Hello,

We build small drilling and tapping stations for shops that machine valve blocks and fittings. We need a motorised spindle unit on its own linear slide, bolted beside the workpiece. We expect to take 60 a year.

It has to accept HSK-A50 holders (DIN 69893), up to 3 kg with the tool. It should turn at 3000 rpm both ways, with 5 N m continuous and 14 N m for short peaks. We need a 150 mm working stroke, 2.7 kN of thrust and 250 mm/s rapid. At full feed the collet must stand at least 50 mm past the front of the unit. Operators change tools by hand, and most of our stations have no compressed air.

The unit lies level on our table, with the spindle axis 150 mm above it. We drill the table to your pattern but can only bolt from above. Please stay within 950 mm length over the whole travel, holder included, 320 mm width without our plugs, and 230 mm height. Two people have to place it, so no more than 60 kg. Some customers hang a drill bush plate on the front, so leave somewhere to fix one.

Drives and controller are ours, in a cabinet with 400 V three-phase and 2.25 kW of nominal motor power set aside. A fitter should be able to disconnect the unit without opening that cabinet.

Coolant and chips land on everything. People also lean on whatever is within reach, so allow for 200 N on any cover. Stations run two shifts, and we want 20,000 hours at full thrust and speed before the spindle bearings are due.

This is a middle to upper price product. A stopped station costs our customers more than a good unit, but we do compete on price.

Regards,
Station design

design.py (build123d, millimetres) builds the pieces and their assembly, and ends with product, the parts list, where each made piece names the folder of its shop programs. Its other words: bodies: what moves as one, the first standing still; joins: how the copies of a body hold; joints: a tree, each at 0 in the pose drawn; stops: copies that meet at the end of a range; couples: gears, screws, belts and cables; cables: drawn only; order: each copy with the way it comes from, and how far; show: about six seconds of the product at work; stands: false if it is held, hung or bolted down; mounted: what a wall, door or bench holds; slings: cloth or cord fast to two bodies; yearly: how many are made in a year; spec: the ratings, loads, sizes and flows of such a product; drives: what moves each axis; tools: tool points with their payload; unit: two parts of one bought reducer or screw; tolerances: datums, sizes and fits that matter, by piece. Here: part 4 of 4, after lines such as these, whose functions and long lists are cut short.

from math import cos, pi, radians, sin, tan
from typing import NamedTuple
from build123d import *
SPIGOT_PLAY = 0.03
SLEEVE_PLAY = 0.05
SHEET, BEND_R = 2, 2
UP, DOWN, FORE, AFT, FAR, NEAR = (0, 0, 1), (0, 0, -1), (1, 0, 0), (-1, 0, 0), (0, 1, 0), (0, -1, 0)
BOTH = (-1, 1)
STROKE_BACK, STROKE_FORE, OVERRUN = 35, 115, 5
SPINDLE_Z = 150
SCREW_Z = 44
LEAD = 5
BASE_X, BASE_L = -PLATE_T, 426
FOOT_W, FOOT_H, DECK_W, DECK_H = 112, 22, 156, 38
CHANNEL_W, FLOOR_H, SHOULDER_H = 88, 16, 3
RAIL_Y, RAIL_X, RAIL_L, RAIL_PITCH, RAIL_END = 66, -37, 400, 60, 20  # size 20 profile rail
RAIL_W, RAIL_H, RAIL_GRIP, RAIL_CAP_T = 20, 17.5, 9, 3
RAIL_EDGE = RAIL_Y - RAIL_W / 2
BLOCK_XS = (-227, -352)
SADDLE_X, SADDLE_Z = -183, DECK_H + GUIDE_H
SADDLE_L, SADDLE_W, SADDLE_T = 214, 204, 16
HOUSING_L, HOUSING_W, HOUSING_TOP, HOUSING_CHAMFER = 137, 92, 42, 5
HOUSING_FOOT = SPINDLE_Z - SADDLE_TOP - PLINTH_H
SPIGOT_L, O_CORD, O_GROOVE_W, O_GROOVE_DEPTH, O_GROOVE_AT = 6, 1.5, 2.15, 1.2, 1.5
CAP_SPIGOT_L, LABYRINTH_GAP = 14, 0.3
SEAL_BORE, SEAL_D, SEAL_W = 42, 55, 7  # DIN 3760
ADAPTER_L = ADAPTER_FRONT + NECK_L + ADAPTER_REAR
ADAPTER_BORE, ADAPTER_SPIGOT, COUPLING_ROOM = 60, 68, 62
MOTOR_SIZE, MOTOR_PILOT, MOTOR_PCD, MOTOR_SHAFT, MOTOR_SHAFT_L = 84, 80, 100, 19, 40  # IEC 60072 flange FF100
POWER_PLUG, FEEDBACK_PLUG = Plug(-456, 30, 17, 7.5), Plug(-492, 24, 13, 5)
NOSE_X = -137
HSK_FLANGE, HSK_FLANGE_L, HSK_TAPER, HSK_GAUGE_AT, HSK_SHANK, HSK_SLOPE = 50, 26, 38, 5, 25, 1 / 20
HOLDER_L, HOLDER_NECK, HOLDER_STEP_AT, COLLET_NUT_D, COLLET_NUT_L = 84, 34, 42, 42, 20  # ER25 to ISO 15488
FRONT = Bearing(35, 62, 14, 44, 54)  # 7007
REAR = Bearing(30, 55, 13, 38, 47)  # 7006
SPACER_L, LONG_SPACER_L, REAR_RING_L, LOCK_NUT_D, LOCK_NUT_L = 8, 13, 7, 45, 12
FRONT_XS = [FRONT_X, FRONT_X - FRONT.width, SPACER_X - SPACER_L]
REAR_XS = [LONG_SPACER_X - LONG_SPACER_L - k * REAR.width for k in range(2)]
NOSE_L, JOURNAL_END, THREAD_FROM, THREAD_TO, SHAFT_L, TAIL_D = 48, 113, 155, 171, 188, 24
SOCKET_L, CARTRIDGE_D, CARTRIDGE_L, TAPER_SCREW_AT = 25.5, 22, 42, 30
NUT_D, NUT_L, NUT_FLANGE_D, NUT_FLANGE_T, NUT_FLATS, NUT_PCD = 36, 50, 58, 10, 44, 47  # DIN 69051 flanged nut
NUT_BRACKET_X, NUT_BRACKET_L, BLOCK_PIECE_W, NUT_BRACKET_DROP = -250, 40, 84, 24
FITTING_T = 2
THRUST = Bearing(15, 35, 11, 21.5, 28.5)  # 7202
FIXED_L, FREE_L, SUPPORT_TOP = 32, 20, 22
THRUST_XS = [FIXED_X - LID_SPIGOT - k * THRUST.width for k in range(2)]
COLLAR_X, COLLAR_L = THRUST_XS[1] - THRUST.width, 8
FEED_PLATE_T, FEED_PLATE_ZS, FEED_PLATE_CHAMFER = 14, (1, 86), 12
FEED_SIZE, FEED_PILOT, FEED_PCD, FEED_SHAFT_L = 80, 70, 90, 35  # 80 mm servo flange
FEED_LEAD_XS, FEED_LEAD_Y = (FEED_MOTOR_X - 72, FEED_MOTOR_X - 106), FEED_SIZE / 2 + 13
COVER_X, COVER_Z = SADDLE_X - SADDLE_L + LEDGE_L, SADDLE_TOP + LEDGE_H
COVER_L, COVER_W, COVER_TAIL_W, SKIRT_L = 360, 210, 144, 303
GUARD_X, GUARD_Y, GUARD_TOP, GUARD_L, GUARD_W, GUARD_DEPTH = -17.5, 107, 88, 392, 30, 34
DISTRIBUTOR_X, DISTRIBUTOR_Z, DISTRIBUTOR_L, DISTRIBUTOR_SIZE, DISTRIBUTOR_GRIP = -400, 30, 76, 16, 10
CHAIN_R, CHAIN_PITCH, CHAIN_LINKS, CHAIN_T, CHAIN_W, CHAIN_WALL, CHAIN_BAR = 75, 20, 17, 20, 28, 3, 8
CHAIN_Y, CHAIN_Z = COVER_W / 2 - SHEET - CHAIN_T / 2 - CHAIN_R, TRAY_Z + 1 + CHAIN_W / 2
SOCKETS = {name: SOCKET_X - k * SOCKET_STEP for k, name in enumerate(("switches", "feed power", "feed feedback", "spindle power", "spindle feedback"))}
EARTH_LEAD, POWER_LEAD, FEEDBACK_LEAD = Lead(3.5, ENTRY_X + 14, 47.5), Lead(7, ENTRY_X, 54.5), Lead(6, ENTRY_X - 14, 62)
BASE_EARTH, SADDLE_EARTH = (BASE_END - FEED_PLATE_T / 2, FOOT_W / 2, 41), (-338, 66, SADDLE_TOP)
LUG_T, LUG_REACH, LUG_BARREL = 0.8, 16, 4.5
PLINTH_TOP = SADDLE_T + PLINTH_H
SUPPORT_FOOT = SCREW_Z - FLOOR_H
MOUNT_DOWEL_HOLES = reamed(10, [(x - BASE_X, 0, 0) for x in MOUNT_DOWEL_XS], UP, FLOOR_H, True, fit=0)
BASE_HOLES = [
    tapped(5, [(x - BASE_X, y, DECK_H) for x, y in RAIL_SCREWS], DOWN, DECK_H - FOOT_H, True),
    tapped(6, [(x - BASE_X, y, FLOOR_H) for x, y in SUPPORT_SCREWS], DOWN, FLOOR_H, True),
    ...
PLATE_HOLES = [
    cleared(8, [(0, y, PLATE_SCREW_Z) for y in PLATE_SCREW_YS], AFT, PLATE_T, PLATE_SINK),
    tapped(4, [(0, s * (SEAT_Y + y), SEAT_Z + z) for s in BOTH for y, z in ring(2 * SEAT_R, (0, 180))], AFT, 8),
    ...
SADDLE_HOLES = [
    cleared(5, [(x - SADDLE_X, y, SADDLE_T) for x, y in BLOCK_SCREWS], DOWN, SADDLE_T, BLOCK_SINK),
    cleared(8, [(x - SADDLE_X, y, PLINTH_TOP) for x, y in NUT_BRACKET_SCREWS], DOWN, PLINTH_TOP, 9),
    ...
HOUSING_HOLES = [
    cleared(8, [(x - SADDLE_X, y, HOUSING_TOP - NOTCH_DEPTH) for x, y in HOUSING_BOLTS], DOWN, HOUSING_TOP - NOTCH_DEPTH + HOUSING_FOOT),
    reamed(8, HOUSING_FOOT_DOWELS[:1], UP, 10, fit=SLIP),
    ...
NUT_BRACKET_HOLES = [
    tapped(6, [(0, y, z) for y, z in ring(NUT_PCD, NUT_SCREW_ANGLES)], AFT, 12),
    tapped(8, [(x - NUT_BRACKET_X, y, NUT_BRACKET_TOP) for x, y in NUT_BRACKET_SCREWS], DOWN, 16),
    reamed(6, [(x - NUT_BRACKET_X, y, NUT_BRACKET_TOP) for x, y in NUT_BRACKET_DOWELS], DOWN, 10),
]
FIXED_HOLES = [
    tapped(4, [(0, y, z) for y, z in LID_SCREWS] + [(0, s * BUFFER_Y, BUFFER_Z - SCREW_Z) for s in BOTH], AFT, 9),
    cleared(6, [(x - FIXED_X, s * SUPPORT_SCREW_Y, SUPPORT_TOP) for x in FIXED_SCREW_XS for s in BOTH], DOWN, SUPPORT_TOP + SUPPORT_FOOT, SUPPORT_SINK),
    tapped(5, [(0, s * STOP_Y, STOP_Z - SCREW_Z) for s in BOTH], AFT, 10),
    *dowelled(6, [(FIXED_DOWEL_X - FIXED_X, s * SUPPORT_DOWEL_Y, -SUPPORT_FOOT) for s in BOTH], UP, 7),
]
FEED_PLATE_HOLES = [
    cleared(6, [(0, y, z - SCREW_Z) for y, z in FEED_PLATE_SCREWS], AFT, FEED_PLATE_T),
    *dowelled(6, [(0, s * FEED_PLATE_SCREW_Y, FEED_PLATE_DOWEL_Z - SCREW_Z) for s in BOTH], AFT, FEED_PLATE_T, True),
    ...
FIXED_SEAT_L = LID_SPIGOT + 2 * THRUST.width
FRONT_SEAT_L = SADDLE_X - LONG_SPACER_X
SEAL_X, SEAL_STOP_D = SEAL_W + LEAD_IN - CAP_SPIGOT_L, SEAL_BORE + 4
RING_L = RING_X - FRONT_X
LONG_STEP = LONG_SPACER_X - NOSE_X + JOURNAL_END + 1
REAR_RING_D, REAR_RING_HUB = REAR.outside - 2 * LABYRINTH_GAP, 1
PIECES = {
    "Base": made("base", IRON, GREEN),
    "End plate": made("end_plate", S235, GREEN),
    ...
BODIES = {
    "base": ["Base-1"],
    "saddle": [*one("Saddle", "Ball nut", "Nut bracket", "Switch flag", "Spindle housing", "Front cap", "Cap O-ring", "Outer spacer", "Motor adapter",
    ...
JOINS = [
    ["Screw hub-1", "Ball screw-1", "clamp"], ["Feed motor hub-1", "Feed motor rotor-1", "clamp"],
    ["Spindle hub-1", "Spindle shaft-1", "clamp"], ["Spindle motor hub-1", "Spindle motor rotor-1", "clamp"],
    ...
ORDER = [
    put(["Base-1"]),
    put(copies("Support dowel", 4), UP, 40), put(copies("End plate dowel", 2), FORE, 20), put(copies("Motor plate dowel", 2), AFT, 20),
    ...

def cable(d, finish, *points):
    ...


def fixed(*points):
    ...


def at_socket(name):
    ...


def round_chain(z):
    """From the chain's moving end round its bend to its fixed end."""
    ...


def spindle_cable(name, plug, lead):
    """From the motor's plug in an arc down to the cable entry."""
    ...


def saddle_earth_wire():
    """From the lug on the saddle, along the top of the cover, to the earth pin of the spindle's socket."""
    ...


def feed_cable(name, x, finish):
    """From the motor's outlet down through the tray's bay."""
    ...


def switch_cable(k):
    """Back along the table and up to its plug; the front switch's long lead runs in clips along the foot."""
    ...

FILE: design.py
# Supply, all from the cabinet, through the five sockets in the tray's far wall. A 10 A breaker lies ahead of each drive, and a 1 A fuse in the 24 V rail.
#   spindle drive, 400 V three-phase, 3.3 A and 9.5 A peak: socket "spindle power", 4 x 0.75 mm2 shielded, to the power plug; 2.5 mm2 of earth to the saddle's lug
#   feed drive, 400 V three-phase, 1.7 A and 5 A peak: socket "feed power", 4 x 0.5 mm2 shielded, to the feed motor; 2.5 mm2 of earth to the motor plate's lug
#   encoders, 5 V 0.2 A each from their drives, and each motor's PTC: sockets "spindle feedback" and "feed feedback", shielded pairs
#   rear limit, home and front limit switch, 24 V DC 30 mA in all: each plugs into the distributor, whose five cores go to socket "switches" and three inputs of the controller
# The three leads that move are chain cables; the chain bends them at over ten diameters, and both its end brackets tie them down.
# Neither motor has a brake: the unit lies level. The emergency stop and the station's guard door act on both drives through a safety relay in the cabinet.
CABLES = [
    spindle_cable("spindle power", POWER_PLUG, POWER_LEAD),
    spindle_cable("spindle feedback", FEEDBACK_PLUG, FEEDBACK_LEAD),
    feed_cable("feed power", FEED_LEAD_XS[0], "orange rubber"),
    feed_cable("feed feedback", FEED_LEAD_XS[1], "green rubber"),
    cable(EARTH_LEAD.d, "green-yellow plastic", *fixed(((BASE_EARTH[0], BASE_EARTH[1] + LUG_BARREL / 2, BASE_EARTH[2] - LUG_REACH), DOWN),
                                                       ((BASE_EARTH[0] - 14, BASE_EARTH[1] + 6, 11), AFT), ((SOCKETS["feed power"] + 30, 66, 11), AFT), at_socket("feed power"))),
    saddle_earth_wire(),
    cable(CHAIN_T, "black plastic", *round_chain(CHAIN_Z)),
    *[switch_cable(k) for k in range(3)],
    cable(4.5, "grey plastic", *fixed(((DISTRIBUTOR_X - DISTRIBUTOR_L / 2, DECK_W / 2 + DISTRIBUTOR_SIZE / 2, DISTRIBUTOR_Z), AFT),
                                      ((SOCKETS["switches"] + 20, DECK_W / 2 + DISTRIBUTOR_SIZE / 2, 24), (-1, 0, -0.25)), at_socket("switches"))),
]


def dowel_positions(patterns, position=0.05):
    """Dowel holes; a slot has the width and the place of the round hole. The host is drilled from the two in the foot."""
    return [{"at": [p + 3 * w for p, w in zip(place, h.way)], "size": "H7", "position": position}
            for h in patterns if h.reamed and not h.slot and h is not MOUNT_DOWEL_HOLES for place in h.places]


def seat(x, d, fit, position=None, ra=0.8):
    """A round face about the piece's x axis; position: the zone that its axis keeps to."""
    return {"at": [x, d / 2, 0], "size": fit, "ra": ra, **({"position": position} if position else {})}


def flat(x, y, z, place):
    """A ground flat, which lies within plus or minus place all over."""
    return {"at": [x, y, z], "place": place, "ra": 0.8}


FITS = {
    "Base": [*dowel_positions(BASE_HOLES), flat(-BASE_L / 2, 0, FLOOR_H, 0.01),
             *(flat(-BASE_L / 2, s * y, z, 0.01) for s in BOTH for y, z in ((RAIL_Y + 6, DECK_H), (RAIL_EDGE, DECK_H + SHOULDER_H / 2)))],
    "End plate": dowel_positions(PLATE_HOLES),
    "Saddle": [*dowel_positions(SADDLE_HOLES), flat(-SADDLE_L / 4, 0, 0, 0.01), flat(-HOUSING_L / 2, 0, PLINTH_TOP, 0.01)],
    "Nut bracket": [*dowel_positions(NUT_BRACKET_HOLES, 0.02), seat(-NUT_BRACKET_L / 2, NUT_D, "H7")],
    "Fitting plate": [flat(-NUT_BRACKET_L / 2, 0, FITTING_T, 0.005)],
    "Fixed support": [*dowel_positions(FIXED_HOLES), seat(-FIXED_SEAT_L / 2, THRUST.outside, "H6"), flat(-FIXED_L / 2, 0, -SUPPORT_FOOT, 0.005)],
    "Free support": [seat(-FREE_L / 2, THRUST.outside, "H7"), flat(-FREE_L / 2, 0, -SUPPORT_FOOT, 0.005)],
    "Screw collar": [seat(-COLLAR_L / 2, THRUST.bore + SLEEVE_PLAY, "H8")],
    "Feed motor plate": [*dowel_positions(FEED_PLATE_HOLES), seat(-FEED_PLATE_T / 2, FEED_PILOT, "H7", 0.03)],
    # the housing's seats are gauged while it is still bolted to the grinding fixture
    "Spindle housing": [*dowel_positions(HOUSING_HOLES), seat(FRONT_XS[1] - SADDLE_X, FRONT.outside, "H6", 0.01, 0.4), seat(REAR_XS[1] - SADDLE_X, REAR.outside, "H6", 0.01, 0.4),
                        seat(SPIGOT_L / 2 - HOUSING_L, ADAPTER_SPIGOT, "H6", 0.01), flat(-FRONT_SEAT_L, FRONT.outside / 2 - 1.5, 0, 0.005), flat(-HOUSING_L / 2, 0, -HOUSING_FOOT, 0.005)],
    # taper and face are ground last, with the shaft running on its journals, to the HSK plug gauge: 38 within 0.002 in the gauge plane, Ra 0.4, run-out 0.003
    "Spindle shaft": [seat(FRONT_XS[1] - NOSE_X, FRONT.bore, "js5", 0.01, 0.4), seat(REAR_XS[1] - NOSE_X, REAR.bore, "js5", 0.01, 0.4),
                      flat(0, HSK_FLANGE / 2 - 3, 0, 0.01), flat(-NOSE_L, HSK_FLANGE / 2 - 3, 0, 0.01),
                      seat(8 - SHAFT_L, TAIL_D, "h6", 0.02), seat(-TAPER_SCREW_AT - 5, CARTRIDGE_D, "H8")],
    "Front cap": [seat(-CAP_SPIGOT_L / 2, FRONT.outside - SPIGOT_PLAY, "h7"), seat(SEAL_X - SEAL_W / 2, SEAL_D, "H8", 0.03)],
    "Nose ring": [seat(SEAL_W / 2 - RING_L, SEAL_BORE, "h8", 0.02, 0.4), seat(SEAL_W / 2 - RING_L, FRONT.bore + SLEEVE_PLAY, "H6")],
    "Inner spacer": [seat(-SPACER_L / 2, FRONT.bore + SLEEVE_PLAY, "H7")],
    "Outer spacer": [seat(-SPACER_L / 2, FRONT.outside - SLEEVE_PLAY, "h7")],
    "Long spacer": [seat(-LONG_STEP / 2, FRONT.bore + SLEEVE_PLAY, "H7"), seat(2 - LONG_SPACER_L, REAR.bore + SLEEVE_PLAY, "H7")],
    "Rear labyrinth ring": [seat(-REAR_RING_L / 2, REAR.bore + SLEEVE_PLAY, "H7"), seat(1 - REAR_RING_L, REAR_RING_D, "h9")],
    "Motor adapter": [seat(SPIGOT_L - 1.5, ADAPTER_SPIGOT - SPIGOT_PLAY, "h7", 0.03), seat(2 - ADAPTER_L, MOTOR_PILOT, "H7", 0.03)],
}
TAP_DEPTH, TAP_TURNS = 15, 10  # a thread of pitch 1.5; the tap and its collet are the user's

product = {
    "name": "Linear slide spindle unit",
    "yearly": 60,
    "pieces": PIECES,
    "bodies": BODIES,
    "joins": JOINS,
    "joints": [  # the feed works over 150; its range here takes in the overrun to the buffers at each end
        {"name": "feed", "type": "slide", "on": "base", "moves": "saddle", "at": [BLOCK_XS[0], -RAIL_Y, DECK_H + RAIL_H / 2], "axis": list(FORE), "range": [-STROKE_BACK - OVERRUN, STROKE_FORE + OVERRUN]},
        {"name": "spindle", "type": "hinge", "on": "saddle", "moves": "spindle", "at": [FRONT_XS[0], 0, SPINDLE_Z], "axis": list(FORE)},
        {"name": "feed screw", "type": "hinge", "on": "base", "moves": "screw", "at": [THRUST_XS[0], 0, SCREW_Z], "axis": list(FORE)},
    ],
    "stops": [{"joint": "feed", "at": -STROKE_BACK - OVERRUN, "between": ["Nut bracket-1", "Rear buffer-1"]},
              {"joint": "feed", "at": STROKE_FORE + OVERRUN, "between": ["Nut bracket-1", "Front buffer-1"]}],
    "couples": [{"follows": "feed screw", "drive": "feed", "ratio": -360 / LEAD, "between": ["Ball screw-1", "Ball nut-1"], "unit": True}],
    "drives": [  # feed: 2.4 and 7.2 N m through the lead at 90 %, 3000 rpm; spindle: 1 to 1
        {"joint": "feed", "by": ["Feed motor stator-1", "Feed motor rotor-1"], "rated": 2700, "peak": 8000, "speed": 250},
        {"joint": "spindle", "by": ["Spindle motor stator-1", "Spindle motor rotor-1"], "rated": 5, "peak": 14, "speed": 18000},
    ],
    "tools": [{"on": "Collet-1", "at": [NOSE_X + HOLDER_L, 0, SPINDLE_Z], "payload_kg": 3}],
    "slings": [["Bellows-1", "base", "saddle"]],  # it folds, and is never drawn taut: the buffers stop the slide
    "order": ORDER,
    "stands": False,
    "mounted": ["Base-1"],  # on the station's table, by eight M10 from above, sunk in the channel's floor, and two dowels, which are the user's
    "cables": CABLES,
    "tolerances": {name: {"general": "ISO 2768-mK", "features": features} for name, features in FITS.items()},
    "show": [
        {"move": {"feed": -STROKE_BACK}, "seconds": 0.6},
        {"move": {"feed": STROKE_FORE - TAP_DEPTH}, "seconds": 1.2},
        {"move": {"feed": STROKE_FORE, "spindle": 360 * TAP_TURNS}, "seconds": 2, "steady": True},
        {"move": {"feed": STROKE_FORE - TAP_DEPTH, "spindle": 0}, "seconds": 1.5, "steady": True},
        {"move": {"feed": 0}, "seconds": 0.9},
    ],
    "spec": {
        "grams": 50000,
        "volts": 400, "watts": 2250, "rpm": 3000,
        "loads": [{"on": "Collet-1", "newtons": 2700, "way": list(AFT), "at": [NOSE_X + HOLDER_L, 0, SPINDLE_Z]},
                  {"on": "Rear cover-1", "newtons": 200, "way": list(DOWN), "at": [COVER_X - SKIRT_L, 0, COVER_Z + SHEET]},  # a hand leans on it
                  {"on": "Near guard-1", "newtons": 200, "way": list(DOWN), "at": [GUARD_X - GUARD_L + 20, -GUARD_Y - GUARD_W / 2, GUARD_TOP]}],
    },
}
